We supply construction kits to a large toy company, which reviews our range and renews our contract every year.
For its next range it wants a radio-controlled tracked off-road vehicle, low and without a turret, that the owner builds from studded bricks.

1. Volume: 20,000 kits a year.
2. It must fit the usual brick system: pitch 8 mm, studs 4.8 mm across and 1.7 mm high, plates 3.2 mm and bricks 9.6 mm high. Cross axles are nominally 4.8 mm over the arms, with arms 1.8 mm thick. They run in 4.9 mm round holes centred 5.8 mm above a brick's base.
3. Built, it stays within 210 x 110 x 80 mm and 350 g, with at least 18 mm under the belly.
4. Driven from a phone, it goes both ways, turns on the spot, reaches 0.09 m/s on a level floor and climbs a carpeted ramp of 15 degrees. It runs 1.5 hours on a charge, and stops if the radio link is lost.
5. Children will also push it along by the roof. It must bear 50 N downward, centred up to 12 mm to one side and 32 mm behind the middle of the running gear.
6. A tow chain across the bow takes a 10 N tug.
7. The owner switches it on and charges it from a USB charger without taking anything off.
8. Owners of ten and over build it by hand, with at most a small screwdriver. No plug may fit the wrong place. A worn motor can be changed without soldering.
9. Use is indoors, on dry floors and carpet. EN 71-1 and EN 62115 apply.
10. Bought parts are standard types that we can source afresh from year to year.
11. The maker has a tool room, moulding presses for plastics and rubber, printing, assembly and packing. Its suppliers cover stamping, turning, die casting, wire forming, extrusion, circuit boards, batteries and cartons.

# The design

**What the numbers ask for**

At the 350 g limit the vehicle weighs 3.4 N. A 15 degree ramp then asks for 3.4 x sin 15 = 0.88 N, or 0.44 N a track. Turning on the spot drags the tracks sideways. With 96 mm of track on the floor, tracks 72 mm apart and a friction of 0.5, each track must pull 0.5 x 3.4 x 96 / (4 x 72) = 0.57 N, plus its own running friction. The drive is therefore lightly loaded, and the hand on the roof sizes the running gear.

**A hull six studs wide**

The hull is 22 studs long and 6 wide, with walls one stud thick and 32 mm clear between them. Wheels and tracks take three studs on each side, so the width is 96 mm. The belly stands at 21 mm. The stud tops of the deck reach 70.7 mm.

**Two motors that will not lie across**

Each track gets its own motor, so steering needs no clutch or differential. An N30 gear motor measures 9 + 20 mm of body, 10 mm of shaft and 3 mm of tags: 42 mm. Two in line across the hull need 84 mm. Even at the 110 mm width limit only 110 - 48 - 16 = 46 mm is clear between the walls. One behind the other, each body with its tags fills the present 32 mm. A hull one stud wider would make room for the leads, but the shaft would still end 2 mm beyond the 8 mm wall, too short to carry a gear.

So both motors lie lengthwise, side by side, and turn the drive outward through 12-tooth mitre gears. They drop into one moulded cradle, and a cover with two screws holds them down. Two of the wheel-arm axles pass through the cradle's ears and pin it down.

**Why the drive goes through a gear train**

Mitre gears on the sprocket axle itself would save two meshes, but they would stand where the tow chain is anchored in the bow. Instead the pinion sits 32 mm behind the sprocket. Outside the wall 12 teeth drive 20, which drive 12, at 16 mm centres and module 1, so every axle stays on the grid. The ratio is one to one.

The price is friction. Three dry meshes and three shafts pass an estimated 40%. Of the motor's 45 mN m rated and 83 mN m at the current limit, 18 and 33 reach the sprocket. Its track rods run at 10.36 mm radius, so each track pulls 18 / 10.36 = 1.7 N, three times what the turn asks, and 3.2 N at peak.

The sprocket axle has only the wall's bearing, because the tow anchor stands in line with it. The middle gear and the idler have two bearings each. Acetal gears mesh with nylon ones, since unlike plastics run better dry.

**A track the owner snaps together**

A one-piece rubber band would need stretch to stay on, and that tension would load the dry bearings all the time. Links with separate pins would add 128 pieces. So each acetal link carries its own 1.5 mm rod and two jaws with 1.35 mm throats, which spring 0.15 mm to pass the next rod.

Sixty-four links at 6.4 mm make each loop. The sprocket has 20 teeth and takes a rod in every second gap, so one turn moves the track 10 x 6.4 = 64 mm. At 100 rpm that is 0.107 m/s.

There is no tensioner. I estimate 1.8 mm of slack at peak pull, against 3.2 mm needed to jump a tooth. This is to be tested with worn links. The 1.4 mm between is 0.02 mm of wear a joint; beyond that, the idler needs an adjustable bearing.

**Wheels that carry a hand**

Four pairs of wheels a side run on either side of the track's chain body. Sprung arms would change the length of the track's path and so call for a tensioner. I keep the arms rigid, each on an acetal cross axle that passes through the wall into an anchor brick with a cross-shaped bore.

The hand's 50 N sits 32 mm behind the middle and 12 mm to one side. That far back it lifts the front pair, so three pairs share it, and the rearmost on that side takes 50 x 0.58 x 0.67 = 19.4 N. It acts 12.9 mm outside the wall's bearing edge: 250 N mm on a section modulus of 6.7 mm³, or 37 MPa in bending. Twist from the 8 mm arm offset, 155 N mm, adds about 19 MPa of shear, which makes at most √(37² + 3 x 19²) = 50 MPa. Acetal yields at about 62 MPa, so I expect a permanent set from about 60 N.

**Power behind screws, controls in the roof**

Two AA cells weigh about 46 g, and start at 3.0 V and fall from there, so they cannot hold the motors at 3 V. A 3.7 V, 0.5 Ah lithium pouch cell weighs 10 g and gives 1.85 Wh. At 1.2 W that lasts 1.54 hours.

The cell lies in a tray with 0.7 mm to swell. A carrier roofs it over and keeps the board's solder tails from the foil. A lid closes the box with four screws from below, and the box comes shut from the factory. The deck has a hatch of 4 x 2 studs over the switch, the charging socket and two lamps, so it stays on.

The board limits each motor to 0.45 A and cuts both off when the link is lost. When the vehicle is pushed, the motors feed the board, so a diode clamps that rail at 12 V. Two like motor plugs could be swapped left and right, and the vehicle would then answer its controls wrongly. So there are three types of plug: the cell's is a JST PH with pins 2 mm apart, the right motor's a ZH at 1.5 mm and the left motor's an SH at 1 mm, right and left being as seen from in front of the bow. In a wrong socket the spacing of the pins is at least 0.5 mm out. Centred, though, each pin is only 0.25 mm out, and the SH plug's 3.0 x 1.9 mm nose enters the ZH socket's 3.5 x 2.5 mm mouth. The motor leads run inside the hull to the box, and no lead crosses a joint.

**Moulding 2.56 million links**

Every shaped plastic piece is injection moulded. The links, 128 a kit, justify a hot-runner tool with a row of impressions. Bricks stand only 0.2 mm apart, so a gate stub on a side face would hold them off the grid. Plain bricks and plates are filled through a shallow well in one stud. Holed bricks need a slide from each side.

Hull pieces are ABS, which holds the 0.02 mm stud grip. Links, axles and pins are acetal, for spring and wear. Arms and bushes are nylon. Nylon swells in room air, so its bores are moulded 0.03 mm tighter and the pieces are conditioned before packing. Tyres are TPE.

This takes 51 kinds of moulded piece, which is many tools for 20,000 kits. Most are standard sizes that can serve other kits.

**Building and mending**

The owner lays the floor, rails and anchors, then the motors and the closed box. Bearings, gears and the tow chain follow, then walls, slopes, roof and deck. Wheels and tracks go on last. To change a motor, the owner opens the tracks and takes off the roof, the return rollers and the cradle's cover; the motor unplugs and the road wheels stay. A spare motor comes with the plug of its side.

**Check against the brief**

- Volume: moulding suits it; tooling is not costed.
- Brick system: met. Axles are made 4.7 mm so that they turn freely in 4.9 mm holes.
- Size: met, about 187 x 96 x 70.7 mm. Belly: met, 21 mm.
- Mass: budgeted at 265 g, but the pieces add up to about 303 g, 14% over the budget. Within 350 g; to be weighed.
- Speed: met at the motor's rated 100 rpm, 0.107 m/s; to be tested near the end of a charge, when the cell may no longer give the motors 3 V.
- Turning and ramp: the pull is ample. Grip is to be tested, since acetal treads are slippery. The ramp needs a friction of 0.27; below that, they need rubber pads.
- Running time: 1.54 hours on paper, with almost nothing spare; to be tested. A cell 3% down in capacity misses the 1.5 hours, so a larger one is needed, with its tray.
- Stop on lost link: provided; to be tested. The sleeping bridge doesn't brake, so if the vehicle rolls down the ramp, the bridge must brake instead.
- Hand load: the axles through the wall hold a single push by calculation, at 50 MPa against 62; their fatigue is still to be worked out. Arms, their mounts and the short axles that join them, wheel pins, deck, control box and brickwork are to be tested.
- Tow chain: links should begin to yield at about 16 N. A 10 N tug at the middle pulls them with about 10 N, as 26 mm of chain spans 22 mm. The eyes are still to be worked out, and the whole is to be tested.
- Switching and charging: met through the hatch.
- Building and motor change: met, with two screws for the owner to drive.
- Plugs: not shown. The left motor's plug enters the right motor's socket, and might be forced on. It must become a three-pin SH type, 1 mm longer, which can't enter. A motor can still be laid in the wrong bay, and the vehicle then answers its controls wrongly. The building steps show the thinner plug on the left as seen from in front, which is the vehicle's own right; to be tested with builders.
- Carpet: bearings and gears are open and dry, so fluff is a risk; to be tested.
- EN 71-1 and EN 62115: to be tested.
- Bought parts: met for motors, cell, switch and screws. The connectors are one maker's series, though widely stocked.

One tight spot remains. The pinion's teeth run in a groove of the return roller above, with 0.75 mm clear and an estimated 0.17 mm once all shaft play is used up.

design.py (build123d, millimetres) builds the pieces and their assembly, and ends with product, the parts list, where each made piece names the folder of its shop programs. Its other words: bodies: what moves as one, the first standing still; joins: how the copies of a body hold; joints: a tree, each at 0 in the pose drawn; couples: gears, screws, belts and cables; rolls: how it runs on the floor; cables: drawn only; order: each copy with the way it comes from, and how far; show: about six seconds of the product at work; along: threaded on before the wire is fixed; yearly: how many are made in a year; spec: the ratings, loads, sizes and flows of such a product; drives: what moves each axis. Part 1 of 2:

FILE: design.py
"""Tracked off-road vehicle: a radio-controlled construction kit of moulded bricks, gears and track links."""
import math

from build123d import *

# Brick system: the sizes of standard studded bricks
PITCH = 8
PLATE = 3.2
BRICK = 3 * PLATE
GAP = 0.1  # every piece stands this far inside its grid lines
UNIT = PITCH - 2 * GAP
STUD_D = 4.8
STUD_H = 1.7
STUD_LEAD = 0.2
STUD_BORE = 3  # open studs
DIMPLE_D = 2.8  # cores each stud from below
GATE_WELL_D, GATE_WELL_H = 2, 0.5  # in the top of one stud: keeps the gate's stub clear of the piece above
GRIP = 0.02  # interference of studs and cross axles, about 3 N a stud; brick moulds hold these faces to 0.01
TOP = 1.1
SEAT = PLATE - TOP  # depth of the undrafted stud seat
WALL = (UNIT - STUD_D + GRIP) / 2
BRICK_WALL, STUD_RIB = 1.2, 1  # a tall piece has thinner walls, and grips each stud by a rib
TUBE_D = PITCH * math.sqrt(2) - STUD_D + GRIP
TUBE_BORE = 4.7
POST_D = PITCH - STUD_D + GRIP
POST_BORE = 1.2  # in the deck
DRAFT = 0.6
LEAN = math.tan(math.radians(DRAFT))
TILE_GROOVE = 0.3
SLOPE_LIP = 1.6
SLOPE_RUN = 2 * PITCH
SLOPE_BLEND = 0.6
DOOR_H = 2 * BRICK
KNOB_X, KNOB_Z, KNOB_D, KNOB_H, KNOB_W = 15.6, 10, 5, 0.8, 1.2  # finger rib, from the door's stud

# Cross-axle system: the sizes of standard construction-kit axles, pins and holes
HOLE_D = 4.9
HOLE_Z = 5.8
RECESS_D = 6.2
RECESS_H = 0.8
BOSS_D = 6.8
AXLE_D = 4.7  # the nominal 4.8, less 0.1 so that it runs in a pin hole with 0.2 of play
AXLE_ARM = 1.8
AXLE_LEAD = 0.5
SLOT_PLAY, MOUTH_D, LAND = 0.02, 4.84, 2  # cross bore: a gear, bush or connector slides on with 12 to 22 N
NYLON_SWELL = 0.03  # a nylon piece's land is moulded this much tighter, and opens by it as the piece is conditioned to room air before packing
HEAD_D = 6
HEAD_H = 0.7
NOTCH_AT, NOTCH_W, NOTCH_D = 4.5, 1.2, 3.8
PIN_D = 4.7
PIN_BORE = 2.9
BARB_D = 5.5
BARB_H = 0.7
COLLAR_D = 5.9
GATE_FLAT = 0.5  # on a pin's collar and the noses of a track link: keeps the gate's stub clear of what turns past it
PIN_SLOT_W = 0.8  # lets the barbs close
PIN_SLOT_L = 6.2
BARB_W = 4.8  # along the slot, so that the closed barbs pass the hole
SPOOL_D = 7.2
WAIST_D = 6.1
FLANGE = 1.2
BLEND = 0.3
SLIT_L, SLIT_W = 4.2, 1

# Gears, module 1
MODULE = 1
PRESSURE_ANGLE = 20
BACKLASH = 0.15
PINION_TEETH, WHEEL_TEETH = 12, 20
PINION_TIP, WHEEL_TIP, SPROCKET_TIP = 6.9, 10.8, 11
PINION_FACE, WHEEL_FACE = 4, 7.9  # radius of the flat side
SPUR_BAND = 2.8  # straight middle of a double-bevel tooth
WHEEL_RIM = 6.9
SPOKES, SPOKE = 4, 0.9
HUB_SLOT_L, HUB_SLOT_W, HUB_SLOT_DEPTH = 8.6, 0.8, 2
STAR_WAIST, STAR_HEEL, STAR_SHOULDER, STAR_TIP = 2.2, 1.1, 4.6, 5.4  # four-pointed hub of the 20-tooth gear
SPROCKET_W = 3.7
WEB = 1.2
BEVEL_BACK, BEVEL_DISC, BEVEL_FRONT = 7.9, 7.1, 4.4  # from the cone's apex
BEVEL_TIP, BEVEL_HEEL = 6.6, 5.4

# Wheels
TYRE_D, TYRE_W = 23.2, 7.4
TYRE_GRIP, TYRE_STRETCH = 0.08, 0.4  # on the rim, and of the bead in its groove
TYRE_BLOCKS, TYRE_NOTCH_W, TYRE_NOTCH_H = 22, 1.2, 1.7
RIM_D, RIM_W, RIM_GROOVE_D, RIM_GROOVE_W = 17, 1, 15.4, 3
DISH, HUB_BOSS_D = 1.4, 8.2
BOLTS, BOLT_R, BOLT_D, BOLT_H = 6, 6, 1.8, 0.3
IDLER_D, IDLER_W, IDLER_WEB, IDLER_RIM_D, IDLER_GROOVE = 23.8, 3.8, 2.6, 21.2, 0.6
IDLER_HOLES, IDLER_HOLE_R, IDLER_HOLE_D, IDLER_SLOT_L, IDLER_GROOVE_W = 6, 8, 4.8, 11, 2
ROLLER_D, ROLLER_RIM_D, ROLLER_POCKET = 11.1, 9, 1.1
ROLLER_GROOVE_D, ROLLER_GROOVE_W, ROLLER_GROOVE_FLOOR = 9, 5.4, 2.2  # the pinion's teeth run in the groove of the roller above it

# Track link: x along the track, z outward from the rods
LINKS = 64
LINK_PITCH = 6.4
TREAD_L, TREAD_W, TREAD_TOP, TREAD_T = 4.7, 20.4, 3.3, 0.9
TREAD_HOLES, TREAD_HOLE_D, TREAD_HOLE_PITCH, TREAD_HOLE_EDGE = 5, 3, 4, 0.15
LIP_T, LIP_Z, LIP_NOTCH_Z = 0.8, 0.9, 1.8
ROD_D, JAW_D, JAW_THROAT = 1.5, 1.7, 1.35  # the horn of the jaw springs back from this spread
JAW_TILT, JAW_LIP, JAW_FLARE = 12, 0.6, 45  # the horn hooks 25 degrees round the pulled rod, and its tip is the lead-in
SNAP_ANGLE = 25  # links in line snap together on this slant, past each other's treads
JAW_SET = (JAW_D - ROD_D) / 2  # takes up the rod's play, so that the pulled track keeps its pitch
CHEEK_IN, CHEEK_T, CHEEK_PLAY, CHEEK_R, CHEEK_STEP, CHEEK_DEPTH = 2.2, 0.8, 0.15, 1.7, 1.2, 1.8
CHAIN_W = 2 * (CHEEK_IN + 2 * CHEEK_T + CHEEK_PLAY)

# Tow chain
TOW_WIRE, TOW_L, TOW_W = 1.2, 7.6, 4.2
TOW_FLAT = 0.1  # facets inside the links let the quarters of the chain's mould draw out
TOW_END_D, TOW_EYE_X, TOW_Y, TOW_HANG = 6.6, 6.2, 12, 40
TOW_EYE_L = 5.8
TOW_EYE_Z = PLATE - TOW_WIRE / 2 - 0.05

# Layout: x from the sprocket shaft, levels in plates above the belly
BELLY = 21
HULL_Y = 3 * PITCH
WALL_Y = HULL_Y - PITCH / 2
TRACK_Y = HULL_Y + 1.5 * PITCH
SPROCKET_X, MIDDLE_X, PINION_X, IDLER_X = 0, 16, 32, 160
WHEEL_XS = (32, 64, 96, 128)
ROLLER_XS = (40, 80)
ARM_DROP, ARM_NECK, ARM_WEB = 2 * PITCH, 4.6, 2.4
SIDES = {"right": -1, "left": 1}  # as seen from in front of the bow: "left" is the vehicle's own right


def level(plates):
    return BELLY + plates * PLATE


MOUNT_Z = level(1) + HOLE_Z
WHEEL_Z = MOUNT_Z - ARM_DROP
GEAR_Z = level(5) + HOLE_Z
ROLLER_Z = level(8) + HOLE_Z

# Motor unit
MOTOR_W, MOTOR_H, GEARBOX_L, CAN_L, REAR_BOSS_D, TAG_L, TAG_AT = 12, 10, 9, 20, 5, 3, 4  # N30 gear motor, standing on its narrow side
SHAFT_D, SHAFT_FLAT, SHAFT_L, MOTOR_BOSS_D, MOTOR_THREADS = 3, 2.5, 10, 4, 9
MOTOR_X, MOTOR_Y, MOTOR_PLAY = 47.5, PITCH, 0.05
MOTOR_RATED, MOTOR_PEAK, MOTOR_RPM = 0.045, 0.083, 100  # N m at its shaft; the peak is at the bridge's 0.45 A limit
EFFICIENCY = 0.9 ** 3 * 0.86 * 0.88 * 0.73  # three dry meshes, and the bearings of the pinion, the middle gear and the overhung sprocket
MOTOR_HUB_D, MOTOR_HUB_END, SHAFT_PLAY, SHAFT_LAND = 5.4, 13.6, 0.04, 1.2
CRADLE_X, CRADLE_WALL, CRADLE_H = 64, 1.3, GEAR_Z + MOTOR_W / 2 - level(4)
BAY_X, BAY_L, BAY_W = MOTOR_X + (GEARBOX_L + CAN_L) / 2 - CRADLE_X, GEARBOX_L + CAN_L + 2 * MOTOR_PLAY, MOTOR_H + 2 * MOTOR_PLAY
COVER_L, COVER_T, COVER_SCREW_XS, COVER_KEY_L = 30, 2, (-12, 8), 8
EAR_W, EAR_RIM = 9, 1.3

# Control box: cell tray, board carrier and lid, screwed together from below
BOX_X, BOX_L, BOX_W, BOX_WALL, SKIN = 112, 6 * PITCH - 2 * GAP, 4 * PITCH - 2 * GAP, 1.5, 1.2
BOX_SCREWS = [(x, y) for x in (-21.3, 21.3) for y in (-13.3, 13.3)]
PILLAR_D, PILLAR_H, PILOT_D, PILOT_DEPTH, SCREW_HOLE_D, HEAD_ROOM = 4.6, 5.4, 1.8, 8, 2.4, 4.8  # for 2.2 mm tapping screws
CELL_L, CELL_W, CELL_T, CELL_BOARD, CELL_SWELL = 37, 25, 6, 4, 0.7  # pouch cell 602535
PAD_L, PAD_W, PAD_T = 25, 18, 0.5
TRAY_H = PLATE + PAD_T + CELL_T + CELL_SWELL
RIB_L, RIB = 37.6, 1
LEAD_HOLE_L, LEAD_HOLE_W = 5, 6.4  # passes the cell's plug
LID_Z = level(4) + TRAY_H + SKIN
LID_H, PANEL_Z, COAMING_Z = level(11) - LID_Z, 16.4, level(14) - LID_Z
LID_STUDS = [(2.5 * PITCH, y) for y in (-PITCH / 2, PITCH / 2)]
HATCH_L, HATCH_W = 4 * PITCH, 2 * PITCH  # in the deck, over switch, charging socket and lamps
BOARD_L, BOARD_W, BOARD_T, BOARD_CORNER_R = 44, 28, 1.6, 2.8
BOARD_HOLES = [(-14.5, -11), (14.5, 11)]
BOARD_POSTS = [(x, -y) for x, y in BOARD_HOLES]
BOARD_TOP = LID_Z + PILLAR_H + BOARD_T
SWITCH_X, SWITCH_L, SWITCH_W, SWITCH_H, SWITCH_TRAVEL = -3.5, 12.7, 6.9, 8, 4  # 3 A slide switch
LEVER_L, LEVER_W, LEVER_H, SWITCH_PINS, SWITCH_PIN_W, SWITCH_TAIL = 4, 3, 4, 4.7, 1.2, 3.2
USB_X, USB_L, USB_W, USB_H, USB_WELL_L, USB_WELL_W = 8.6, 3.5, 8.5, 6, 8.8, 11  # upright micro-B socket; the well takes the standard's largest plug, 8.5 x 10.6
LAMPS, PIPE_D, PIPE_L, PIPE_COLLAR_D, PIPE_COLLAR_H = [(0.5, -5.8), (0.5, 5.8)], 3, 8, 4, 0.8
MOTOR_SOCKET_X, MOTOR_SOCKET_Y = -19.2, 5
ZH_PITCH, ZH_L, ZH_W, ZH_H, ZH_TAIL, ZH_PIN_X, ZH_PLUG_TOP = 1.5, 4.5, 3.5, 4.5, 2.7, 0.45, 5.6  # JST ZH, top entry, for the right motor
SH_PITCH, SH_L, SH_W, SH_H, SH_PLUG_TOP = 1, 4, 2.9, 4.25, 5.2  # JST SH, top entry, for the left motor: the two plugs cannot be swapped
CELL_SOCKET_X, CELL_SOCKET_Y = -4, -5.3
PH_PITCH, PH_L, PH_H, PH_FRONT, PH_BACK, PH_TAIL, PH_PLUG_OUT = 2, 5.9, 4.8, 6.25, 1.35, 3.4, 2  # JST PH, side entry, for the cell
SWITCH_HOLE_D, PIN_HOLE_D, PIN_W = 1.6, 0.75, 0.5
SWITCH_HOLES = [(SWITCH_X + step * SWITCH_PINS, 0) for step in (-1, 0, 1)]
CELL_SOCKET_HOLES = [(CELL_SOCKET_X, CELL_SOCKET_Y + pole * PH_PITCH / 2) for pole in (-1, 1)]
MOTOR_SOCKET_HOLES = [(MOTOR_SOCKET_X + ZH_PIN_X, SIDES["right"] * MOTOR_SOCKET_Y + pole * ZH_PITCH / 2) for pole in (-1, 1)]  # the left socket is soldered to the surface
LEAD_D = 0.8  # suits all three types of plug

UP = (Align.CENTER, Align.CENTER, Align.MIN)
DOWN = (Align.CENTER, Align.CENTER, Align.MAX)


# ---------------------------------------------------------------- bricks

def grid(nx, ny):
    return [((i - (nx - 1) / 2) * PITCH, (j - (ny - 1) / 2) * PITCH) for i in range(nx) for j in range(ny)]


def stud(bore=0):
    with BuildPart() as boss:
        Cylinder(STUD_D / 2, STUD_H, align=UP)
        chamfer(boss.edges().sort_by(Axis.Z)[-1], STUD_LEAD)
        if bore:
            Cone(bore / 2, bore / 2 + 0.05, STUD_H, align=UP, mode=Mode.SUBTRACT)
    return boss.part


def gripper(outer, bore, height):
    """Post or tube under a brick: straight where the studs grip it, drafted above."""
    lean = (height - SEAT) * LEAN
    with BuildPart() as post:
        Cylinder(outer / 2, SEAT, align=UP)
        if lean > 0.01:
            with Locations((0, 0, SEAT)):
                Cone(outer / 2, outer / 2 + lean, height - SEAT, align=UP)
        if bore:
            Cone(bore / 2, bore / 2 - 2 * height * LEAN, height, align=UP, mode=Mode.SUBTRACT)
    return post.part


def hollow(nx, ny, depth):
    """The room under a brick, with its posts or tubes left standing."""
    with BuildPart() as room:
        Box(nx * PITCH - 2 * (GAP + WALL), ny * PITCH - 2 * (GAP + WALL), min(depth, SEAT), align=UP)
        if depth > SEAT + 0.01:
            with BuildSketch():
                Rectangle(nx * PITCH - 2 * (GAP + BRICK_WALL), ny * PITCH - 2 * (GAP + BRICK_WALL))
                with GridLocations(PITCH, ny * PITCH - 2 * GAP, nx, 2):
                    Rectangle(STUD_RIB, 2 * WALL, mode=Mode.SUBTRACT)
                with GridLocations(nx * PITCH - 2 * GAP, PITCH, 2, ny):
                    Rectangle(2 * WALL, STUD_RIB, mode=Mode.SUBTRACT)
            extrude(amount=SEAT)
            extrude(room.faces().sort_by(Axis.Z)[-1], amount=depth - SEAT, taper=DRAFT)
        if nx > 1 and ny > 1:
            tube = gripper(TUBE_D, TUBE_BORE, depth)
            with Locations(*grid(nx - 1, ny - 1)):
                add(tube, mode=Mode.SUBTRACT)
        elif nx * ny > 1:
            post = gripper(POST_D, 0, depth)
            with Locations(*grid(max(nx - 1, 1), max(ny - 1, 1))):
                add(post, mode=Mode.SUBTRACT)
    return room.part


def blank(nx, ny, height):
    with BuildPart() as body:
        with BuildSketch():
            Rectangle(nx * PITCH - 2 * GAP, ny * PITCH - 2 * GAP)
        extrude(amount=height, taper=DRAFT)
    return body.part


def gated_stud(nx, ny):
    """The stud nearest the middle, through which the piece is filled."""
    return min(grid(nx, ny), key=lambda at: math.hypot(*at))


def gate_well(piece, x, y, height):
    """Sinks the top of a stud round the gate; its dimple is shallower by as much."""
    with BuildPart() as gated:
        add(piece)
        with Locations((x, y, height + STUD_H)):
            Cylinder(DIMPLE_D / 2, TOP + GATE_WELL_H, align=DOWN)
            Cone(GATE_WELL_D / 2 - 0.1, GATE_WELL_D / 2, GATE_WELL_H, align=DOWN, mode=Mode.SUBTRACT)
    return gated.part


def studded(nx, ny, height):
    boss = stud()
    with BuildPart() as brick:
        add(blank(nx, ny, height))
        add(hollow(nx, ny, height - TOP), mode=Mode.SUBTRACT)
        if height > PLATE:  # webs tie the posts to the walls
            with BuildSketch(Plane.XY.offset(height - TOP)):
                with Locations(*grid(nx - 1, ny)):
                    Rectangle(WEB, PITCH - WALL)
            extrude(amount=PLATE - height, taper=DRAFT)
        with Locations(*[(x, y, height) for x, y in grid(nx, ny)]):
            add(boss)
        with Locations(*[(x, y, height - TOP) for x, y in grid(nx, ny)]):
            Cone(DIMPLE_D / 2, DIMPLE_D / 2 - 0.2, STUD_H, align=UP, mode=Mode.SUBTRACT)
    return gate_well(brick.part, *gated_stud(nx, ny), height)


def tile(nx):
    with BuildPart() as flat:
        Box(nx * PITCH - 2 * (GAP + TILE_GROOVE), UNIT - 2 * TILE_GROOVE, TILE_GROOVE, align=UP)
        with BuildSketch(Plane.XY.offset(TILE_GROOVE)):
            Rectangle(nx * PITCH - 2 * GAP, UNIT)
        extrude(amount=PLATE - TILE_GROOVE, taper=DRAFT)
        add(hollow(nx, 1, SEAT), mode=Mode.SUBTRACT)
    return flat.part


def both_sides(upper):
    """Section of a round piece that is alike on both sides, from the (radius, z) of its upper half."""
    with BuildSketch(Plane.XZ) as section:
        Polygon(*[(r, -z) for r, z in upper[::-1]], *upper, align=None)
    return section.sketch


def cross_bore(blind=False, swell=0):
    """Bore for a cross axle along z. Its arms slide in the slots; only their tips are gripped, by a short land between two tapers, or at the floor of a blind bore."""
    land, mouth = (AXLE_D - GRIP - swell) / 2, [(MOUTH_D / 2, PITCH / 2), (0, PITCH / 2)]
    with BuildPart() as bore:
        if blind:
            with BuildSketch(Plane.XZ):
                Polygon((0, -PITCH / 2), (land, -PITCH / 2), (land, LAND + AXLE_LEAD - PITCH / 2), *mouth, align=None)
            revolve(axis=Axis.Z)
        else:
            revolve(both_sides([(land, LAND / 2), *mouth]), axis=Axis.Z)
        with GridLocations(AXLE_D + AXLE_ARM + SLOT_PLAY, AXLE_D + AXLE_ARM + SLOT_PLAY, 2, 2):
            Box(AXLE_D, AXLE_D, PITCH, mode=Mode.SUBTRACT)
    return bore.part


def pin_hole():
    """Round bearing hole along z, with a recess for a barb or collar at each end."""
    with BuildPart() as hole:
        Cylinder(HOLE_D / 2, PITCH)
        with Locations((0, 0, UNIT / 2), (0, 0, -UNIT / 2)):
            Cylinder(RECESS_D / 2, 2 * RECESS_H)
    return hole.part


def holed(nx, hole):
    """Brick with a cross hole between each two studs."""
    boss, places = stud(STUD_BORE), [(x, 0, HOLE_Z) for x, _ in grid(nx - 1, 1)]
    with BuildPart() as saddle:
        with BuildSketch(Plane.XZ):
            Circle(BOSS_D / 2)
            rise = BRICK - TOP / 2 - HOLE_Z
            Polygon((-BOSS_D / 2, 0), (BOSS_D / 2, 0), (BOSS_D / 2 + rise * LEAN, rise), (-BOSS_D / 2 - rise * LEAN, rise), align=None)
        extrude(amount=PITCH / 2 - 1, both=True)
    with BuildPart() as brick:
        add(blank(nx, 1, BRICK))
        add(hollow(nx, 1, BRICK - TOP), mode=Mode.SUBTRACT)
        with Locations(*places):
            add(saddle.part)
            add(hole, rotation=(90, 0, 0), mode=Mode.SUBTRACT)
        with Locations(*[(x, y, BRICK) for x, y in grid(nx, 1)]):
            add(boss)
    return brick.part


def make_plate_1x2():
    return studded(2, 1, PLATE)


def make_plate_1x3():
    return studded(3, 1, PLATE)


def make_plate_1x4():
    return studded(4, 1, PLATE)


def make_plate_1x8():
    return studded(8, 1, PLATE)


def make_plate_1x12():
    return studded(12, 1, PLATE)


def make_plate_2x6():
    return studded(2, 6, PLATE)


def make_plate_4x6():
    return studded(4, 6, PLATE)


def make_plate_6x6():
    return studded(6, 6, PLATE)


def make_deck():
    """Six by six plate with an open hatch over the controls."""
    post = gripper(POST_D, POST_BORE, SEAT)
    with BuildPart() as deck:
        add(studded(6, 6, PLATE))
        Box(HATCH_L + PITCH - TOP, HATCH_W + PITCH - TOP, SEAT, align=UP, mode=Mode.SUBTRACT)  # a wall and posts take the tubes' place round the hatch
        Box(HATCH_L + 2 * (GAP + WALL), HATCH_W + 2 * (GAP + WALL), SEAT, align=UP)
        with GridLocations(HATCH_L + PITCH, PITCH, 2, 3):
            add(post)
        with BuildSketch():
            Rectangle(HATCH_L + 2 * GAP, HATCH_W + 2 * GAP)
        extrude(amount=PLATE + STUD_H, taper=-DRAFT, mode=Mode.SUBTRACT)
    return deck.part


def make_plate_6x8():
    return studded(8, 6, PLATE)


def make_plate_6x10():
    return studded(10, 6, PLATE)


def make_tile_1x1():
    return tile(1)


def make_tile_1x3():
    return tile(3)


def make_brick_1x2():
    return studded(2, 1, BRICK)


def make_brick_1x3():
    return studded(3, 1, BRICK)


def make_brick_1x4():
    return studded(4, 1, BRICK)


def make_holed_brick_1x2():
    return holed(2, pin_hole())


def make_holed_brick_1x6():
    return holed(6, pin_hole())


def make_holed_brick_1x16():
    return holed(16, pin_hole())


def make_anchor_brick():
    return holed(2, cross_bore())


def ramp(drop):
    """Side view of what lies under the face of a slope, lowered by drop."""
    nose = -1.5 * PITCH
    with BuildSketch(Plane.XZ) as side:
        Polygon((nose, 0), (-nose, 0), (-nose, BRICK - drop), (nose + SLOPE_RUN, BRICK - drop), (nose, SLOPE_LIP - drop), align=None)
    return side.sketch


def make_slope():
    """The sloping face has a fine spark-eroded grain."""
    boss, row = stud(), [(PITCH, y) for _, y in grid(1, 2)]
    with BuildPart() as room:
        add(hollow(3, 2, BRICK - TOP))
        extrude(ramp(TOP), amount=PITCH, both=True, mode=Mode.INTERSECT)
    with BuildPart() as slope:
        add(blank(3, 2, BRICK))
        extrude(ramp(0), amount=PITCH, both=True, mode=Mode.INTERSECT)
        fillet(slope.edges().filter_by(Axis.Y).group_by(Axis.Z)[1], SLOPE_BLEND)
        add(room.part, mode=Mode.SUBTRACT)
        with Locations(*[(-PITCH, y) for _, y in row]):
            Cylinder((STUD_D - GRIP) / 2 - 0.01, STUD_H + 0.05, align=UP, mode=Mode.SUBTRACT)  # room for the studs under the lip
        with Locations(*[(x, y, BRICK) for x, y in row]):
            add(boss)
        with Locations(*[(x, y, BRICK - TOP) for x, y in row]):
            Cone(DIMPLE_D / 2, DIMPLE_D / 2 - 0.2, STUD_H, align=UP, mode=Mode.SUBTRACT)
    return gate_well(slope.part, *row[0], BRICK)


def overhang(lift):
    """Side view of what lies above the face of an inverted slope, raised by lift."""
    nose = -1.5 * PITCH
    with BuildSketch(Plane.XZ) as side:
        Polygon((nose + SLOPE_RUN, lift), (-nose, lift), (-nose, BRICK + 2), (nose, BRICK + 2), (nose, BRICK - SLOPE_LIP + lift), align=None)
    return side.sketch


def make_inverted_slope():
    row = [(PITCH, y) for _, y in grid(1, 2)]
    open_studs = [(x - PITCH / 2, y) for x, y in grid(2, 2)]
    solid_stud, open_stud, room = stud(), stud(STUD_BORE), hollow(1, 2, BRICK - TOP)
    with BuildPart() as pocket:  # the overhang is cored from above
        with BuildSketch(Plane.XY.offset(BRICK)):
            with Locations((-PITCH / 2 + 0.6, 0)):
                Rectangle(SLOPE_RUN - 1.4, 2 * PITCH - 2.6)
        extrude(amount=-BRICK, taper=DRAFT)
        extrude(overhang(1.4), amount=PITCH, both=True, mode=Mode.INTERSECT)
        with Locations(*[(x, y, BRICK) for x, y in open_studs]):
            Cone(STUD_D / 2 + 0.1 + 2 * BRICK * LEAN, STUD_D / 2 + 0.1, BRICK, align=DOWN, mode=Mode.SUBTRACT)
        with BuildSketch(Plane.XY.offset(BRICK)):  # webs tie the tubes to the walls
            with Locations(*[(x, 1.5 * y) for x, y in open_studs]):
                Rectangle(STUD_BORE, 2)
        extrude(amount=-BRICK, taper=-DRAFT, mode=Mode.SUBTRACT)
    with BuildPart() as slope:
        with BuildSketch(Plane.XY.offset(BRICK)):
            Rectangle(3 * PITCH - 2 * GAP, 2 * PITCH - 2 * GAP)
        extrude(amount=-BRICK, taper=DRAFT)
        extrude(overhang(0), amount=PITCH, both=True, mode=Mode.INTERSECT)
        add(pocket.part, mode=Mode.SUBTRACT)
        with Locations((PITCH, 0)):
            add(room, mode=Mode.SUBTRACT)
        with BuildSketch(Plane.XY.offset(BRICK - TOP)):  # a web ties the post to the walls
            with Locations((PITCH, 0)):
                Rectangle(PITCH - WALL, WEB)
        extrude(amount=PLATE - BRICK, taper=DRAFT)
        with Locations(*[(0, y) for _, y in row]):
            Cylinder(HOLE_D / 2, STUD_H, align=UP, mode=Mode.SUBTRACT)  # clears a stud beside the foot
        with Locations(*[(x, y, BRICK) for x, y in row]):
            add(solid_stud)
        with Locations(*[(x, y, BRICK - TOP) for x, y in row]):
            Cone(DIMPLE_D / 2, DIMPLE_D / 2 - 0.2, STUD_H, align=UP, mode=Mode.SUBTRACT)
        with Locations(*[(x, y, BRICK) for x, y in open_studs]):
            add(open_stud)
        for x, depth in ((0, 5.5), (-PITCH, 1.5)):  # the open studs are cored down to the slope's wall
            with Locations(*[(x, y, BRICK) for _, y in row]):
                Cone(STUD_BORE / 2 - 0.2, STUD_BORE / 2, depth, align=DOWN, mode=Mode.SUBTRACT)
    return gate_well(slope.part, *row[0], BRICK)


def door(side):
    """Thin side panel on a round post, kept shut by the studs behind it and the track in front. The outer face looks along side * y."""
    length, leaf = 2.5 * PITCH - GAP, WALL - GRIP
    boss = stud(STUD_BORE)
    with BuildPart() as panel:
        with BuildSketch():
            Circle(UNIT / 2)
            with Locations((length / 2, side * (UNIT - leaf) / 2)):
                Rectangle(length, leaf)
            with Locations((UNIT / 4, side * UNIT / 4)):
                Rectangle(UNIT / 2, UNIT / 2)
        extrude(amount=DOOR_H, taper=DRAFT)
        Cylinder((STUD_D - GRIP) / 2, SEAT, align=UP, mode=Mode.SUBTRACT)
        with Locations((0, 0, SEAT)):
            Cone((STUD_D - GRIP) / 2, (STUD_D - GRIP) / 2 - DOOR_H * LEAN, DOOR_H - SEAT - TOP, align=UP, mode=Mode.SUBTRACT)
        with Locations((0, 0, DOOR_H)):
            add(boss)
        with BuildSketch(Plane.YZ.offset(KNOB_X)):
            with Locations((side * (UNIT / 2 - KNOB_Z * LEAN - 0.1), KNOB_Z)):
                Ellipse(KNOB_H, KNOB_D / 2)
        extrude(amount=KNOB_W / 2, both=True)
    return panel.part


def make_right_door():
    return door(-1)


def make_left_door():
    return door(1)


# ---------------------------------------------------------------- axles, pins and connectors

def splined(length):
    """Cross axle along z, from 0, with a lead-in at each end."""
    with BuildPart() as axle:
        Cylinder(AXLE_D / 2, length, align=UP)
        chamfer(axle.edges().filter_by(GeomType.CIRCLE), AXLE_LEAD)
        with GridLocations(AXLE_D + AXLE_ARM, AXLE_D + AXLE_ARM, 2, 2):
            Box(AXLE_D, AXLE_D, length, align=UP, mode=Mode.SUBTRACT)
    return axle.part


def plain_axle(studs):
    bar = splined(studs * PITCH - 2 * GAP)
    with BuildPart() as axle:
        with Locations((0, 0, GAP)):
            add(bar)
    return axle.part


def stop_axle(studs):
    with BuildPart() as axle:
        add(plain_axle(studs))
        with Locations((0, 0, GAP)):
            Cylinder(HEAD_D / 2, HEAD_H, align=UP)
    return axle.part


def make_axle_2():
    with BuildPart() as axle:
        add(plain_axle(2))
        with BuildSketch(Plane.XZ):
            with Locations(*[(NOTCH_D / 2 + NOTCH_W / 2, PITCH + way * NOTCH_AT) for way in (-1, 1)]):
                Circle(NOTCH_W / 2)
        revolve(axis=Axis.Z, mode=Mode.SUBTRACT)
    return axle.part


def make_axle_3():
    return plain_axle(3)


def make_axle_4():
    return plain_axle(4)


def make_stop_axle_4():
    return stop_axle(4)


def make_stop_axle_5():
    return stop_axle(5)


def split_end(reach):
    """Hollow pin along z from 0 to reach, ending in two barbed, springy halves."""
    with BuildPart() as pin:
        with BuildSketch(Plane.XZ):
            Polygon((PIN_BORE / 2 - reach * LEAN, 0), (PIN_D / 2, 0), (PIN_D / 2, reach - BARB_H), (BARB_D / 2, reach - BARB_H),
                    (BARB_D / 2, reach - BARB_H + 0.2), (PIN_D / 2, reach), (PIN_BORE / 2, reach), align=None)
        revolve(axis=Axis.Z)
        with BuildSketch():
            SlotOverall(BARB_D + GAP, BARB_W, rotation=90)
        extrude(amount=reach, mode=Mode.INTERSECT)
        with BuildSketch(Plane.YZ):
            with Locations((0, reach)):
                SlotOverall(2 * PIN_SLOT_L, PIN_SLOT_W, rotation=90)
        extrude(amount=BARB_D, both=True, mode=Mode.SUBTRACT)
    return pin.part


def make_wheel_pin():
    """Its collar lies on one side of the arm, the barbed-on inner hub on the other."""
    end = split_end(1.5 * PITCH - GAP)
    with BuildPart() as pin:
        add(end)
        add(end, rotation=(180, 0, 0))
        with BuildSketch(Plane.XY.offset(PITCH / 2)):
            Circle(COLLAR_D / 2)
            Circle(PIN_D / 2 - 0.2, mode=Mode.SUBTRACT)
            with Locations((0, COLLAR_D / 2)):
                Rectangle(COLLAR_D, 2 * GATE_FLAT, mode=Mode.SUBTRACT)
        extrude(amount=RECESS_H, both=True)
    return pin.part


def spool(length, flange):
    """Barrel along z with a flange at each end."""
    with BuildPart() as barrel:
        Cylinder(WAIST_D / 2, length)
        with Locations((0, 0, (length - flange) / 2), (0, 0, (flange - length) / 2)):
            Cylinder(SPOOL_D / 2, flange)
        chamfer(barrel.edges().filter_by(GeomType.CIRCLE).group_by(SortBy.RADIUS)[-1], 0.2)
        fillet(barrel.edges().filter_by(GeomType.CIRCLE).group_by(SortBy.RADIUS)[0], BLEND)
    return barrel.part


def make_bush():
    with BuildPart() as bush:
        add(spool(UNIT, FLANGE))
        add(cross_bore(swell=NYLON_SWELL), mode=Mode.SUBTRACT)
    return bush.part


def make_half_bush():
    with BuildPart() as bush:
        add(spool(PITCH / 2 - 2 * GAP, FLANGE))
        add(cross_bore(swell=NYLON_SWELL), mode=Mode.SUBTRACT)
    return bush.part


def make_arm_mount():
    """Barrel along x; the socket for the torsion axle points to +z."""
    reach, bore, socket = 1.5 * PITCH - GAP, cross_bore(swell=NYLON_SWELL), cross_bore(blind=True, swell=NYLON_SWELL)
    with BuildPart() as mount:
        add(spool(UNIT, FLANGE), rotation=(0, 90, 0))
        Cone(WAIST_D / 2 - 0.1, SPOOL_D / 2 - 0.1, PITCH / 2, align=UP)
        with Locations((0, 0, PITCH / 2)):
            Cylinder(SPOOL_D / 2 - 0.1, reach - PITCH / 2, align=UP)
        add(bore, rotation=(0, 90, 0), mode=Mode.SUBTRACT)
        with Locations((0, 0, PITCH)):
            add(socket, mode=Mode.SUBTRACT)
    return mount.part


def make_arm():
    """Barrel along x, two pin holes along z below it."""
    hole, neck = pin_hole(), ARM_NECK
    with BuildPart() as arm:
        Cylinder(WAIST_D / 2, UNIT - FLANGE, rotation=(0, 90, 0))
        with BuildSketch():
            with Locations((0, -ARM_DROP)):
                Circle(UNIT / 2)
            with Locations((0, -(ARM_DROP + neck) / 2)):
                Rectangle(UNIT, ARM_DROP - neck)
        extrude(amount=UNIT / 2, both=True, taper=DRAFT)
        with BuildSketch(*[Plane.YZ.offset(way * (UNIT - FLANGE - GAP) / 2) for way in (-1, 1)]):  # cheeks
            Circle(SPOOL_D / 2)
            with Locations((-neck / 2 - 0.2, 0)):
                Rectangle(neck + 0.4, SPOOL_D)
        extrude(amount=(FLANGE - GAP) / 2, both=True)
        with Locations((0, -neck / 2 - 0.2, 0)):
            Box(UNIT - FLANGE, neck + 0.4, ARM_WEB)  # web
        add(cross_bore(swell=NYLON_SWELL), rotation=(0, 90, 0), mode=Mode.SUBTRACT)
        with BuildSketch():
            SlotOverall(SLIT_L, SLIT_W)
        extrude(amount=PITCH / 2, both=True, mode=Mode.SUBTRACT)
        with Locations((0, -PITCH), (0, -ARM_DROP)):
            add(hole, mode=Mode.SUBTRACT)
    return arm.part


# ---------------------------------------------------------------- gears

def polar(radius, angle):
    return radius * math.cos(angle), radius * math.sin(angle)


def flank(teeth, tip):
    """Points on one side of an involute tooth that lies along x: foot, base circle, middle and tip."""
    pitch, angle = MODULE * teeth / 2, math.radians(PRESSURE_ANGLE)
    base = pitch * math.cos(angle)
    involute = lambda a: math.tan(a) - a
    half = lambda r: (math.pi * MODULE - BACKLASH) / 4 / pitch + involute(angle) - involute(math.acos(base / r))
    return [polar(pitch - 1.6 * MODULE, half(base))] + [polar(r, half(r)) for r in (base, (base + tip) / 2, tip)]


def tooth(points, z=0):
    lower = [(x, -y) for x, y in points]
    with BuildSketch(Plane.XY.offset(z)) as section:
        with BuildLine():
            Polyline(lower[1], lower[0], points[0], points[1])
            ThreePointArc(*points[1:])
            Line(points[3], lower[3])
            ThreePointArc(*lower[:0:-1])
        make_face()
    return section.sketch


def double_bevel(teeth, tip, face, swell=0):
    """Gear whose teeth are straight in the middle and taper to both sides."""
    root, full, end_z = MODULE * (teeth / 2 - 1.25), flank(teeth, tip), UNIT / 2 - 0.2
    slim = [(face - 0.4, 0.45), (face + 0.2, 0.4), (face + 0.8, 0.32), (face + 1.3, 0.15)]
    with BuildPart() as one:
        loft([tooth(slim, -end_z), tooth(full, -SPUR_BAND / 2), tooth(full, SPUR_BAND / 2), tooth(slim, end_z)], ruled=True)
    with BuildPart() as gear:
        with BuildSketch(Plane.XZ):
            Polygon((0, -UNIT / 2), (face, -UNIT / 2), (root, -1), (root, 1), (face, UNIT / 2), (0, UNIT / 2), align=None)
        revolve(axis=Axis.Z, revolution_arc=360)
        with PolarLocations(0, teeth):
            add(one.part)
        add(cross_bore(swell=swell), mode=Mode.SUBTRACT)
    return gear.part


def make_gear_12():
    return double_bevel(PINION_TEETH, PINION_TIP, PINION_FACE)


def window(z):
    """Opening between two spokes of the 20-tooth gear, at height z; it widens with the draft."""
    open_by = abs(z) * LEAN
    edge, rim = SPOKE / 2 + 0.05 - open_by, WHEEL_RIM + open_by
    far, heel, waist = math.sqrt(rim ** 2 - edge ** 2), STAR_HEEL - open_by, STAR_WAIST - open_by
    with BuildSketch(Plane.XY.offset(z)) as opening:
        with BuildLine():
            Polyline((STAR_SHOULDER, heel), (STAR_TIP, edge), (far, edge))
            ThreePointArc((far, edge), polar(rim, math.pi / 4), (edge, far))
            Polyline((edge, far), (edge, STAR_TIP), (heel, STAR_SHOULDER))
            ThreePointArc((heel, STAR_SHOULDER), (waist, waist), (STAR_SHOULDER, heel))
        make_face()
    return opening.sketch


def make_gear_20():
    with BuildPart() as opening:
        loft([window(-UNIT / 2), window(0), window(UNIT / 2)], ruled=True)
    with BuildPart() as gear:
        add(double_bevel(WHEEL_TEETH, WHEEL_TIP, WHEEL_FACE, NYLON_SWELL))
        with PolarLocations(0, SPOKES):
            add(opening.part, mode=Mode.SUBTRACT)
        with BuildSketch(Plane.XY.offset(UNIT / 2), Plane.XY.offset(-UNIT / 2)):
            SlotOverall(HUB_SLOT_L, HUB_SLOT_W)
            SlotOverall(HUB_SLOT_L, HUB_SLOT_W, rotation=90)
        extrude(amount=HUB_SLOT_DEPTH, both=True, mode=Mode.SUBTRACT)
    return gear.part


def make_sprocket():
    one = tooth(flank(WHEEL_TEETH, SPROCKET_TIP))
    with BuildPart() as gear:
        with BuildSketch():
            Circle(MODULE * (WHEEL_TEETH / 2 - 1.25))
            with PolarLocations(0, WHEEL_TEETH):
                add(one)
            Circle(WHEEL_RIM + 0.4, mode=Mode.SUBTRACT)
        extrude(amount=SPROCKET_W / 2, both=True)
        with PolarLocations(WHEEL_RIM - 1.5, SPOKES):
            Box(5, WEB, SPROCKET_W - 0.8)  # spokes
        with BuildSketch():
            Circle(BOSS_D / 2)
        extrude(amount=UNIT / 2, both=True, taper=DRAFT)
        add(cross_bore(swell=NYLON_SWELL), mode=Mode.SUBTRACT)
    return gear.part


def bevel_gap(scale):
    """Section of a tooth gap, square to the 45 degree pitch cone, at this share of the cone distance."""
    reach = MODULE * PINION_TEETH / 2 * scale
    half = (math.pi * MODULE + 2 * BACKLASH) / 4
    side = [(0.55, -1.2), (half, 0), (half + 0.85, 1.4)]
    side = [(u * scale, v * scale) for u, v in side]
    other = [(-u, v) for u, v in side]
    with BuildSketch(Plane((reach, 0, reach), x_dir=(0, -1, 0), z_dir=(1, 0, 1))) as section:
        with BuildLine():
            ThreePointArc(*side)
            Line(side[2], other[2])
            ThreePointArc(*other[::-1])
            Line(other[0], side[0])
        make_face()
    return section.sketch


def bevel_wheel():
    """Mitre gear with the apex of its cone at the origin."""
    with BuildPart() as gap:
        loft([bevel_gap(0.5), bevel_gap(1.25)], ruled=True)
    with BuildPart() as gear:
        with BuildSketch(Plane.XZ):
            Polygon((0, BEVEL_FRONT), (BEVEL_HEEL, BEVEL_FRONT), (BEVEL_TIP, BEVEL_HEEL), (BEVEL_TIP, BEVEL_DISC), (0, BEVEL_DISC), align=None)
        revolve(axis=Axis.Z)
        with PolarLocations(0, PINION_TEETH):
            add(gap.part, mode=Mode.SUBTRACT)
        with Locations((0, 0, BEVEL_DISC)):
            Cylinder(BEVEL_TIP, BEVEL_BACK - BEVEL_DISC, align=UP)
    return gear.part


def make_bevel_gear():
    with BuildPart() as gear:
        add(bevel_wheel())
        with Locations((0, 0, BEVEL_DISC - LAND / 2)):
            add(cross_bore(swell=NYLON_SWELL), mode=Mode.SUBTRACT)
    return gear.part


def make_motor_bevel():
    floor = MOTOR_X - SHAFT_L - PINION_X
    with BuildPart() as gear:
        add(bevel_wheel())
        with Locations((0, 0, BEVEL_BACK)):
            Cone(MOTOR_HUB_D / 2, MOTOR_HUB_D / 2 - PITCH * LEAN, MOTOR_HUB_END - BEVEL_BACK, align=UP)
        for start, play in ((floor, -GRIP), (floor + SHAFT_LAND, SHAFT_PLAY)):  # D bore: only the shaft's tip is gripped, and stops on the floor
            with BuildSketch(Plane.XY.offset(start)):
                Circle((SHAFT_D + play) / 2)
                with Locations((0, SHAFT_FLAT + play / 2)):
                    Rectangle(SHAFT_D, SHAFT_D, mode=Mode.SUBTRACT)
            extrude(amount=MOTOR_HUB_END - start, mode=Mode.SUBTRACT)
    return gear.part


# ---------------------------------------------------------------- wheels

def make_hub():
    """The dished face looks along +z."""
    rim, half, floor = RIM_D / 2, UNIT / 2, UNIT / 2 - DISH
    inside, boss, under = RIM_GROOVE_D / 2 - RIM_W, HUB_BOSS_D / 2, floor - WEB
    with BuildPart() as hub:
        with BuildSketch(Plane.XZ):
            Polygon((0, -half), (boss - 0.1, -half), (boss, under), (inside - 0.1, under), (inside, -RIM_GROOVE_W / 2 - RIM_W), (rim - RIM_W, -RIM_GROOVE_W / 2 - RIM_W),
                    (rim - RIM_W + 0.1, -half), (rim, -half), (rim, -RIM_GROOVE_W / 2), (RIM_GROOVE_D / 2, -RIM_GROOVE_W / 2 + 0.2), (RIM_GROOVE_D / 2, RIM_GROOVE_W / 2 - 0.2),
                    (rim, RIM_GROOVE_W / 2), (rim, half), (rim - RIM_W + 0.1, half), (rim - RIM_W, floor), (boss, floor), (boss - 0.1, half), (0, half), align=None)
        revolve(axis=Axis.Z)
        fillet(hub.edges().filter_by(GeomType.CIRCLE).group_by(Axis.Z)[-1], BLEND)
        add(pin_hole(), mode=Mode.SUBTRACT)
        with Locations((0, 0, floor)):
            with PolarLocations(BOLT_R, BOLTS, start_angle=30):
                Cylinder(BOLT_D / 2, BOLT_H, align=UP)
    return hub.part


def make_tyre():
    seat, bead, half = (RIM_D - TYRE_GRIP) / 2, RIM_GROOVE_W / 2 - 0.05, TYRE_W / 2
    upper = [(TYRE_D / 2, half - 0.3), (TYRE_D / 2 - 0.3, half), (seat, half), (seat, bead), ((RIM_GROOVE_D - TYRE_STRETCH) / 2, bead - 0.2)]
    with BuildPart() as tyre:
        revolve(both_sides(upper), axis=Axis.Z)
        for way, start in ((1, 0), (-1, 180 / TYRE_BLOCKS)):  # two staggered rows of tread blocks
            with BuildSketch(Plane.XY.offset(way * 0.2)):
                with PolarLocations(TYRE_D / 2, TYRE_BLOCKS, start_angle=start):
                    Polygon((-TYRE_NOTCH_H, -TYRE_NOTCH_W / 2 + 0.1), (0.2, -TYRE_NOTCH_W / 2 - 0.1), (0.2, TYRE_NOTCH_W / 2 + 0.1), (-TYRE_NOTCH_H, TYRE_NOTCH_W / 2 - 0.1), align=None)
            extrude(amount=way * TYRE_W, mode=Mode.SUBTRACT)
    return tyre.part


def make_idler():
    rim, half, web = IDLER_D / 2, IDLER_W / 2, IDLER_WEB / 2
    upper = [(rim - IDLER_GROOVE, 0.4), (rim, IDLER_GROOVE_W / 2), (rim, half - 0.2), (rim - 0.2, half), (IDLER_RIM_D / 2 + 0.2, half), (IDLER_RIM_D / 2, web), (UNIT / 2 + 0.2, web), (UNIT / 2, half), (0, half)]
    with BuildPart() as pulley:
        revolve(both_sides(upper), axis=Axis.Z)
        with BuildSketch():
            with PolarLocations(IDLER_HOLE_R, IDLER_HOLES, start_angle=30):
                Circle(IDLER_HOLE_D / 2)
            SlotOverall(IDLER_SLOT_L, HUB_SLOT_W)
        extrude(amount=half, both=True, mode=Mode.SUBTRACT)
        add(cross_bore(), mode=Mode.SUBTRACT)
    return pulley.part


def make_roller():
    rim, half, groove = ROLLER_D / 2, UNIT / 2, ROLLER_GROOVE_W / 2
    upper = [(ROLLER_GROOVE_D / 2, ROLLER_GROOVE_FLOOR / 2), (rim, groove), (rim, half - 0.2), (rim - 0.2, half), (RECESS_D / 2 + 0.1, half), (RECESS_D / 2 + 0.1, half - RECESS_H), (0, half - RECESS_H)]
    with BuildPart() as roller:
        revolve(both_sides(upper), axis=Axis.Z)
        with BuildSketch(Plane.XY.offset(half), Plane.XY.offset(-half)):  # four pockets between ribs
            Circle(ROLLER_RIM_D / 2)
            Circle(RECESS_D / 2, mode=Mode.SUBTRACT)
            Rectangle(ROLLER_D, FLANGE, mode=Mode.SUBTRACT)
            Rectangle(FLANGE, ROLLER_D, mode=Mode.SUBTRACT)
        extrude(amount=ROLLER_POCKET, both=True, mode=Mode.SUBTRACT)
        add(cross_bore(), mode=Mode.SUBTRACT)
    return roller.part


# ---------------------------------------------------------------- track and tow chain

def cheek(way):
    """Side plate of a link, reaching to the rod (way 1) or to the jaw (way -1)."""
    end, under = LINK_PITCH / 2 if way > 0 else JAW_SET - LINK_PITCH / 2, TREAD_TOP - TREAD_T
    half, mouth = JAW_THROAT / 2, -JAW_LIP - CHEEK_DEPTH
    throat = [(-half, 0), (-half, -JAW_LIP), (-half - CHEEK_DEPTH * math.tan(math.radians(JAW_FLARE - JAW_TILT)), mouth), (1, mouth), (half, -JAW_LIP), (half, 0)]
    with BuildSketch(Plane.XZ) as side:
        with Locations((end, 0)):
            Circle(CHEEK_R)
        with Locations(((end - way * CHEEK_STEP) / 2, 0)):
            Rectangle(abs(end) + CHEEK_STEP, 2 * CHEEK_R)
        with Locations((0, (under - CHEEK_DEPTH) / 2)):
            Rectangle(2 * CHEEK_STEP, under + CHEEK_DEPTH)
        with Locations((way * TREAD_L / 4, under / 2)):
            Rectangle(TREAD_L / 2, under)
        if way < 0:
            with Locations(Location((end, 0, 0), -JAW_TILT)):
                Circle(JAW_D / 2, mode=Mode.SUBTRACT)
                Polygon(*throat, align=None, mode=Mode.SUBTRACT)
        else:
            with Locations((end + CHEEK_R, 0)):
                Rectangle(2 * GATE_FLAT, 2 * CHEEK_R, mode=Mode.SUBTRACT)
    return side.sketch


def make_track_link():
    under, outer = TREAD_TOP - TREAD_T, CHAIN_W / 2 - CHEEK_T
    with BuildPart() as cheeks:
        extrude(cheek(1).moved(Location((0, CHEEK_IN, 0))), amount=CHEEK_T, dir=(0, 1, 0))
        extrude(cheek(-1).moved(Location((0, outer, 0))), amount=CHEEK_T, dir=(0, 1, 0))
        with Locations((0, outer - CHEEK_PLAY / 2, -CHEEK_DEPTH)):
            Box(2 * CHEEK_STEP, CHEEK_PLAY, under + CHEEK_DEPTH, align=UP)
        mirror(about=Plane.XZ)
    with BuildPart() as link:
        with Locations((0, 0, LIP_Z)):
            Box(TREAD_L, TREAD_W, TREAD_TOP - LIP_Z, align=UP)
            Box(TREAD_L - 2 * LIP_T, TREAD_W, under - LIP_Z, align=UP, mode=Mode.SUBTRACT)
            Box(TREAD_L, CHAIN_W + 0.3, LIP_NOTCH_Z - LIP_Z + 0.1, align=UP, mode=Mode.SUBTRACT)
        with Locations(*[(TREAD_L / 2, side * (CHAIN_W - CHEEK_T) / 2, LIP_Z) for side in SIDES.values()]):  # room for the next link's horns
            Box(TREAD_L, CHEEK_T + 2 * CHEEK_PLAY, under - LIP_Z, align=UP, mode=Mode.SUBTRACT)
        with GridLocations(0, TREAD_HOLE_PITCH, 1, TREAD_HOLES):
            Cylinder(TREAD_HOLE_D / 2, TREAD_TOP, align=UP, mode=Mode.SUBTRACT)
        chamfer(link.edges().filter_by(GeomType.CIRCLE).group_by(Axis.Z)[-1], TREAD_HOLE_EDGE)
        add(cheeks.part)
        with Locations((LINK_PITCH / 2, 0, 0)):
            Cylinder(ROD_D / 2, CHAIN_W, rotation=(90, 0, 0))
    return link.part


def oval(length, flat=0):
    """Ring of round wire in the xy plane; flat is the depth of two facets on its inner side."""
    radius, straight = (TOW_W - TOW_WIRE) / 2, length - TOW_W
    with BuildPart() as ring:
        with BuildSketch(Plane.YZ.offset(straight / 2)) as wire:
            with Locations((radius, 0)):
                Circle(TOW_WIRE / 2)
                if flat:
                    with PolarLocations(TOW_WIRE - flat, 2, start_angle=135, angular_range=180):
                        Rectangle(TOW_WIRE, TOW_WIRE, mode=Mode.SUBTRACT)
        revolve(axis=Axis((straight / 2, 0, 0), (0, 0, -1)), revolution_arc=180)
        extrude(wire.sketch, amount=straight, dir=(-1, 0, 0))
        add(ring.part, rotation=(0, 0, 180))
    return ring.part


def make_tow_link():
    """Closed ring, moulded through its neighbours."""
    return oval(TOW_L, TOW_FLAT)


def make_tow_end():
    """Round plate on one stud, with an eye toward -x."""
    eye, boss = oval(TOW_EYE_L), stud(STUD_BORE)
    with BuildPart() as end:
        Cone(TOW_END_D / 2, TOW_END_D / 2 + PLATE * LEAN, PLATE, align=UP)
        with Locations(((TOW_EYE_L - TOW_W) / 2 - TOW_EYE_X, 0, TOW_EYE_Z)):
            add(eye)
        Cylinder((STUD_D - GRIP) / 2, SEAT, align=UP, mode=Mode.SUBTRACT)
        with Locations((0, 0, PLATE)):
            add(boss)
    return end.part


# ---------------------------------------------------------------- drive and electrics

def motor_bays(length, width, z):
    with BuildSketch(Plane.XY.offset(z)) as bays:
        with Locations(*[(BAY_X, side * MOTOR_Y) for side in SIDES.values()]):
            Rectangle(length, width)
    return bays.sketch

def make_motor_cradle():
    """Stands on the keel's studs. Each motor drops into its bay with the mitre gear on; two torsion axles pin the ears down against the gears' lift."""
    axis_z, bed = GEAR_Z - level(4), CRADLE_H - MOTOR_W
    ear_x, ear_z = MOUNT_XS[1] - CRADLE_X, MOUNT_Z - level(4)
    wall = CRADLE_WALL + MOTOR_W * LEAN
    with BuildPart() as cradle:
        add(blank(6, 4, PLATE))
        add(hollow(6, 4, STUD_H + GAP), mode=Mode.SUBTRACT)
        with BuildSketch():  # ears
            with Locations(*[(ear_x, side * (2 * PITCH - GAP - WALL / 2)) for side in SIDES.values()]):
                Rectangle(EAR_W, WALL)
        extrude(amount=ear_z - HOLE_D / 2 - EAR_RIM, taper=DRAFT)
        with Locations((ear_x, 0, ear_z)):
            Cylinder(HOLE_D / 2, 4 * PITCH, rotation=(90, 0, 0), mode=Mode.SUBTRACT)
        extrude(motor_bays(BAY_L + 2 * wall, BAY_W + 2 * wall, PLATE), amount=CRADLE_H - PLATE, taper=DRAFT)
        with BuildSketch(Plane.XY.offset(PLATE)):  # screw bosses between the bays
            with Locations(*[(x, 0) for x in COVER_SCREW_XS]):
                Rectangle(PILLAR_D, PILLAR_D)
        extrude(amount=CRADLE_H - PLATE, taper=DRAFT)
        extrude(motor_bays(BAY_L, BAY_W, bed), amount=MOTOR_W, taper=-DRAFT, mode=Mode.SUBTRACT)
        for way, boss, low in ((-1, MOTOR_BOSS_D, axis_z - MOTOR_BOSS_D / 2), (1, REAR_BOSS_D, axis_z - TAG_AT)):  # open slots for the shaft and the tags
            with BuildSketch(Plane.XY.offset(low - 0.5)):
                with Locations(*[(BAY_X + way * BAY_L / 2, side * MOTOR_Y) for side in SIDES.values()]):
                    Rectangle(3 * wall, boss + 2 * GAP)
            extrude(amount=MOTOR_W, taper=-DRAFT, mode=Mode.SUBTRACT)
        with Locations(*[(x, 0, CRADLE_H) for x in COVER_SCREW_XS]):
            add(pilot(CRADLE_H - PLATE - SKIN), mode=Mode.SUBTRACT)
    return cradle.part


def make_motor_cover():
    """Shuts both gearboxes in and holds the motors down; its key lies between the bays."""
    with BuildPart() as cover:
        with BuildSketch():
            with Locations((BAY_X - BAY_L / 2 - CRADLE_WALL + COVER_L / 2, 0)):
                Rectangle(COVER_L, 2 * (MOTOR_Y + CRADLE_WALL) + BAY_W)
            with Locations(*[(x, 0) for x in COVER_SCREW_XS]):
                Circle(SCREW_HOLE_D / 2, mode=Mode.SUBTRACT)
        extrude(amount=COVER_T)
        with BuildSketch():
            with Locations((sum(COVER_SCREW_XS) / 2, 0)):
                Rectangle(COVER_KEY_L, 2 * (MOTOR_Y - CRADLE_WALL - GAP) - BAY_W)
                Rectangle(COVER_KEY_L - 2 * RIB, RIB, mode=Mode.SUBTRACT)
        extrude(amount=-RIB)
    return cover.part


def pilot(depth):
    """Cored hole for a tapping screw, down from z = 0."""
    with BuildPart() as hole:
        Cone(PILOT_D / 2 - 0.1, PILOT_D / 2, depth, align=DOWN)
    return hole.part


def box_room(depth):
    """Room between the walls and corner bosses of the control box, from its open rim at z = 0."""
    with BuildPart() as room:
        with BuildSketch():
            Rectangle(BOX_L - 2 * BOX_WALL, BOX_W - 2 * BOX_WALL)
        extrude(amount=depth, taper=DRAFT)
        with Locations(*BOX_SCREWS):
            Cone(PILLAR_D / 2, PILLAR_D / 2 + depth * LEAN, depth, align=UP, mode=Mode.SUBTRACT)
    return room.part


def make_cell_tray():
    """Stands on the keel's studs and walls the cell in, with room to swell; the screw heads lie in its lower corners."""
    room = box_room(TRAY_H - PLATE)
    with BuildPart() as tray:
        add(blank(6, 4, TRAY_H))
        add(hollow(6, 4, SEAT), mode=Mode.SUBTRACT)
        with Locations((0, 0, TRAY_H)):
            add(room, rotation=(180, 0, 0), mode=Mode.SUBTRACT)
        with Locations(*[(x + math.copysign(GAP, x), y + math.copysign(GAP, y)) for x, y in BOX_SCREWS]):
            Box(HEAD_ROOM + 4 * GAP, HEAD_ROOM + 4 * GAP, SEAT, align=UP, mode=Mode.SUBTRACT)
        with Locations(*BOX_SCREWS):
            Cone(SCREW_HOLE_D / 2, SCREW_HOLE_D / 2 + TRAY_H * LEAN, TRAY_H, align=UP, mode=Mode.SUBTRACT)
    return tray.part


def make_board_carrier():
    """Roof of the cell's room, which keeps the board's solder tails from the foil; its ribs locate tray and lid."""
    with BuildPart() as carrier:
        with BuildSketch():
            Rectangle(BOX_L, BOX_W)
            with Locations(*BOX_SCREWS):
                Circle(SCREW_HOLE_D / 2, mode=Mode.SUBTRACT)
            with Locations((BOX_WALL + (LEAD_HOLE_L - BOX_L) / 2, 0)):
                RectangleRounded(LEAD_HOLE_L, LEAD_HOLE_W, 0.5, mode=Mode.SUBTRACT)
        extrude(amount=-SKIN)
        with Locations(*[(0, side * (BOX_W / 2 - BOX_WALL - GAP - RIB / 2), -SKIN / 2) for side in SIDES.values()]):
            Box(RIB_L, RIB, SKIN + 2 * RIB)
        with Locations(*BOARD_HOLES, *BOARD_POSTS):
            Cone(PILLAR_D / 2 + PILLAR_H * LEAN, PILLAR_D / 2, PILLAR_H, align=UP)
        with Locations(*[(x, y, PILLAR_H) for x, y in BOARD_HOLES + BOARD_POSTS]):
            add(pilot(PILLAR_H), mode=Mode.SUBTRACT)
    return carrier.part


def lid_room():
    """Room for the board, and above it for the switch, the charging socket and the light pipes."""
    well_z = PILLAR_H + BOARD_T + USB_H - RIB
    with BuildPart() as room:
        add(box_room(LID_H - SKIN))
        with BuildSketch(Plane.XY.offset(LID_H - SKIN)):
            Rectangle(HATCH_L - 2 * (GAP + SKIN), HATCH_W + 4 * GAP)
        extrude(amount=PANEL_Z - LID_H, taper=DRAFT)
        with BuildSketch(Plane.XY.offset(well_z)):
            with Locations((USB_X + SKIN, 0)):
                Rectangle(USB_WELL_L + 2 * RIB + 2 * SKIN, USB_WELL_W + 2 * RIB)
        extrude(amount=PANEL_Z - well_z, taper=-DRAFT, mode=Mode.SUBTRACT)
    return room.part


def make_box_lid():
    """Its coaming rises to the deck's hatch, round the control panel; its two studs carry the rear middle slope."""
    boss, room, well_z = stud(), lid_room(), PILLAR_H + BOARD_T + USB_H
    with BuildPart() as lid:
        add(blank(6, 4, LID_H))
        with BuildSketch(Plane.XY.offset(LID_H)):
            Rectangle(HATCH_L - 2 * GAP, HATCH_W + 2 * (GAP + BOX_WALL))
        extrude(amount=COAMING_Z - LID_H, taper=DRAFT)
        with BuildSketch(Plane.XY.offset(COAMING_Z)):
            Rectangle(HATCH_L - 2 * (GAP + SKIN), HATCH_W + 2 * GAP)
        extrude(amount=PANEL_Z - COAMING_Z, taper=DRAFT, mode=Mode.SUBTRACT)
        add(room, mode=Mode.SUBTRACT)
        with BuildSketch(Plane.XY.offset(well_z)):  # well for the charging plug
            with Locations((USB_X, 0)):
                Rectangle(USB_WELL_L, USB_WELL_W)
        extrude(amount=PANEL_Z - well_z, taper=-DRAFT, mode=Mode.SUBTRACT)
        with BuildSketch(Plane.XY.offset(LID_H)):
            with Locations((USB_X, 0)):
                RectangleRounded(USB_L, USB_W, 0.5)
            with Locations((SWITCH_X, 0)):
                RectangleRounded(LEVER_L + SWITCH_TRAVEL + 1, LEVER_W + 1, 0.5)
            with Locations(*LAMPS):
                Circle(PIPE_D / 2 - GRIP)
        extrude(amount=PANEL_Z - LID_H, mode=Mode.SUBTRACT)
        with Locations(*[(MOTOR_SOCKET_X, side * MOTOR_SOCKET_Y, LID_H) for side in SIDES.values()]):
            Box(ZH_W + 0.6, ZH_L + 0.6, 2 * SKIN, mode=Mode.SUBTRACT)
        with Locations(*BOX_SCREWS):
            add(pilot(PILOT_DEPTH), rotation=(180, 0, 0), mode=Mode.SUBTRACT)
        with Locations(*[(x, y, LID_H) for x, y in LID_STUDS]):
            add(boss)
        with Locations(*[(x, y, LID_H - SKIN) for x, y in LID_STUDS]):
            Cone(DIMPLE_D / 2, DIMPLE_D / 2 - 0.2, STUD_H, align=UP, mode=Mode.SUBTRACT)
    return lid.part


def make_board():
    with BuildPart() as board:
        with BuildSketch():
            Rectangle(BOARD_L, BOARD_W)
            with Locations(*BOX_SCREWS):
                Circle(BOARD_CORNER_R, mode=Mode.SUBTRACT)
            with Locations(*BOARD_HOLES):
                Circle(SCREW_HOLE_D / 2, mode=Mode.SUBTRACT)
            for pins, hole in ((SWITCH_HOLES, SWITCH_HOLE_D), (CELL_SOCKET_HOLES + MOTOR_SOCKET_HOLES, PIN_HOLE_D)):
                with Locations(*pins):
                    Circle(hole / 2, mode=Mode.SUBTRACT)
        extrude(amount=BOARD_T)
    return board.part


def make_motor():
    """N30 gear motor: its front lies on z = 0 and the shaft points to +z."""
    back = -GEARBOX_L - CAN_L
    with BuildPart() as motor:
        Box(MOTOR_W, MOTOR_H, 1.5, align=DOWN)
        with Locations((0, 0, 1 - GEARBOX_L)):
            Box(MOTOR_W, MOTOR_H, 1, align=DOWN)
        with Locations(*[(way * (MOTOR_W / 2 - 1.1), way * (1.1 - MOTOR_H / 2), -0.5) for way in (-1, 1)]):
            Cylinder(1, GEARBOX_L - 1, align=DOWN)  # posts between the plates
        with Locations((-1.8, -1.8, 0.8 - GEARBOX_L)):
            Cylinder(2.9, 3.2, align=UP)  # a middle gear
        Cylinder(MOTOR_BOSS_D / 2, 0.8, align=UP)
        Cylinder(SHAFT_D / 2 + 0.03, 4, mode=Mode.SUBTRACT)
        with GridLocations(MOTOR_THREADS, 0, 2, 1):
            Cylinder(0.8, 4, mode=Mode.SUBTRACT)
        with BuildSketch(Plane.XY.offset(-GEARBOX_L)):
            Circle(MOTOR_W / 2)
            Rectangle(MOTOR_W + 1, MOTOR_H, mode=Mode.INTERSECT)
        extrude(amount=-CAN_L)
        with Locations((0, 0, back)):
            Cylinder(REAR_BOSS_D / 2, 1, align=DOWN)  # rear bearing
            with GridLocations(2 * TAG_AT, 0, 2, 1):
                Box(0.4, 1.8, TAG_L, align=DOWN)  # solder tags, sleeved once the leads are on
    return motor.part
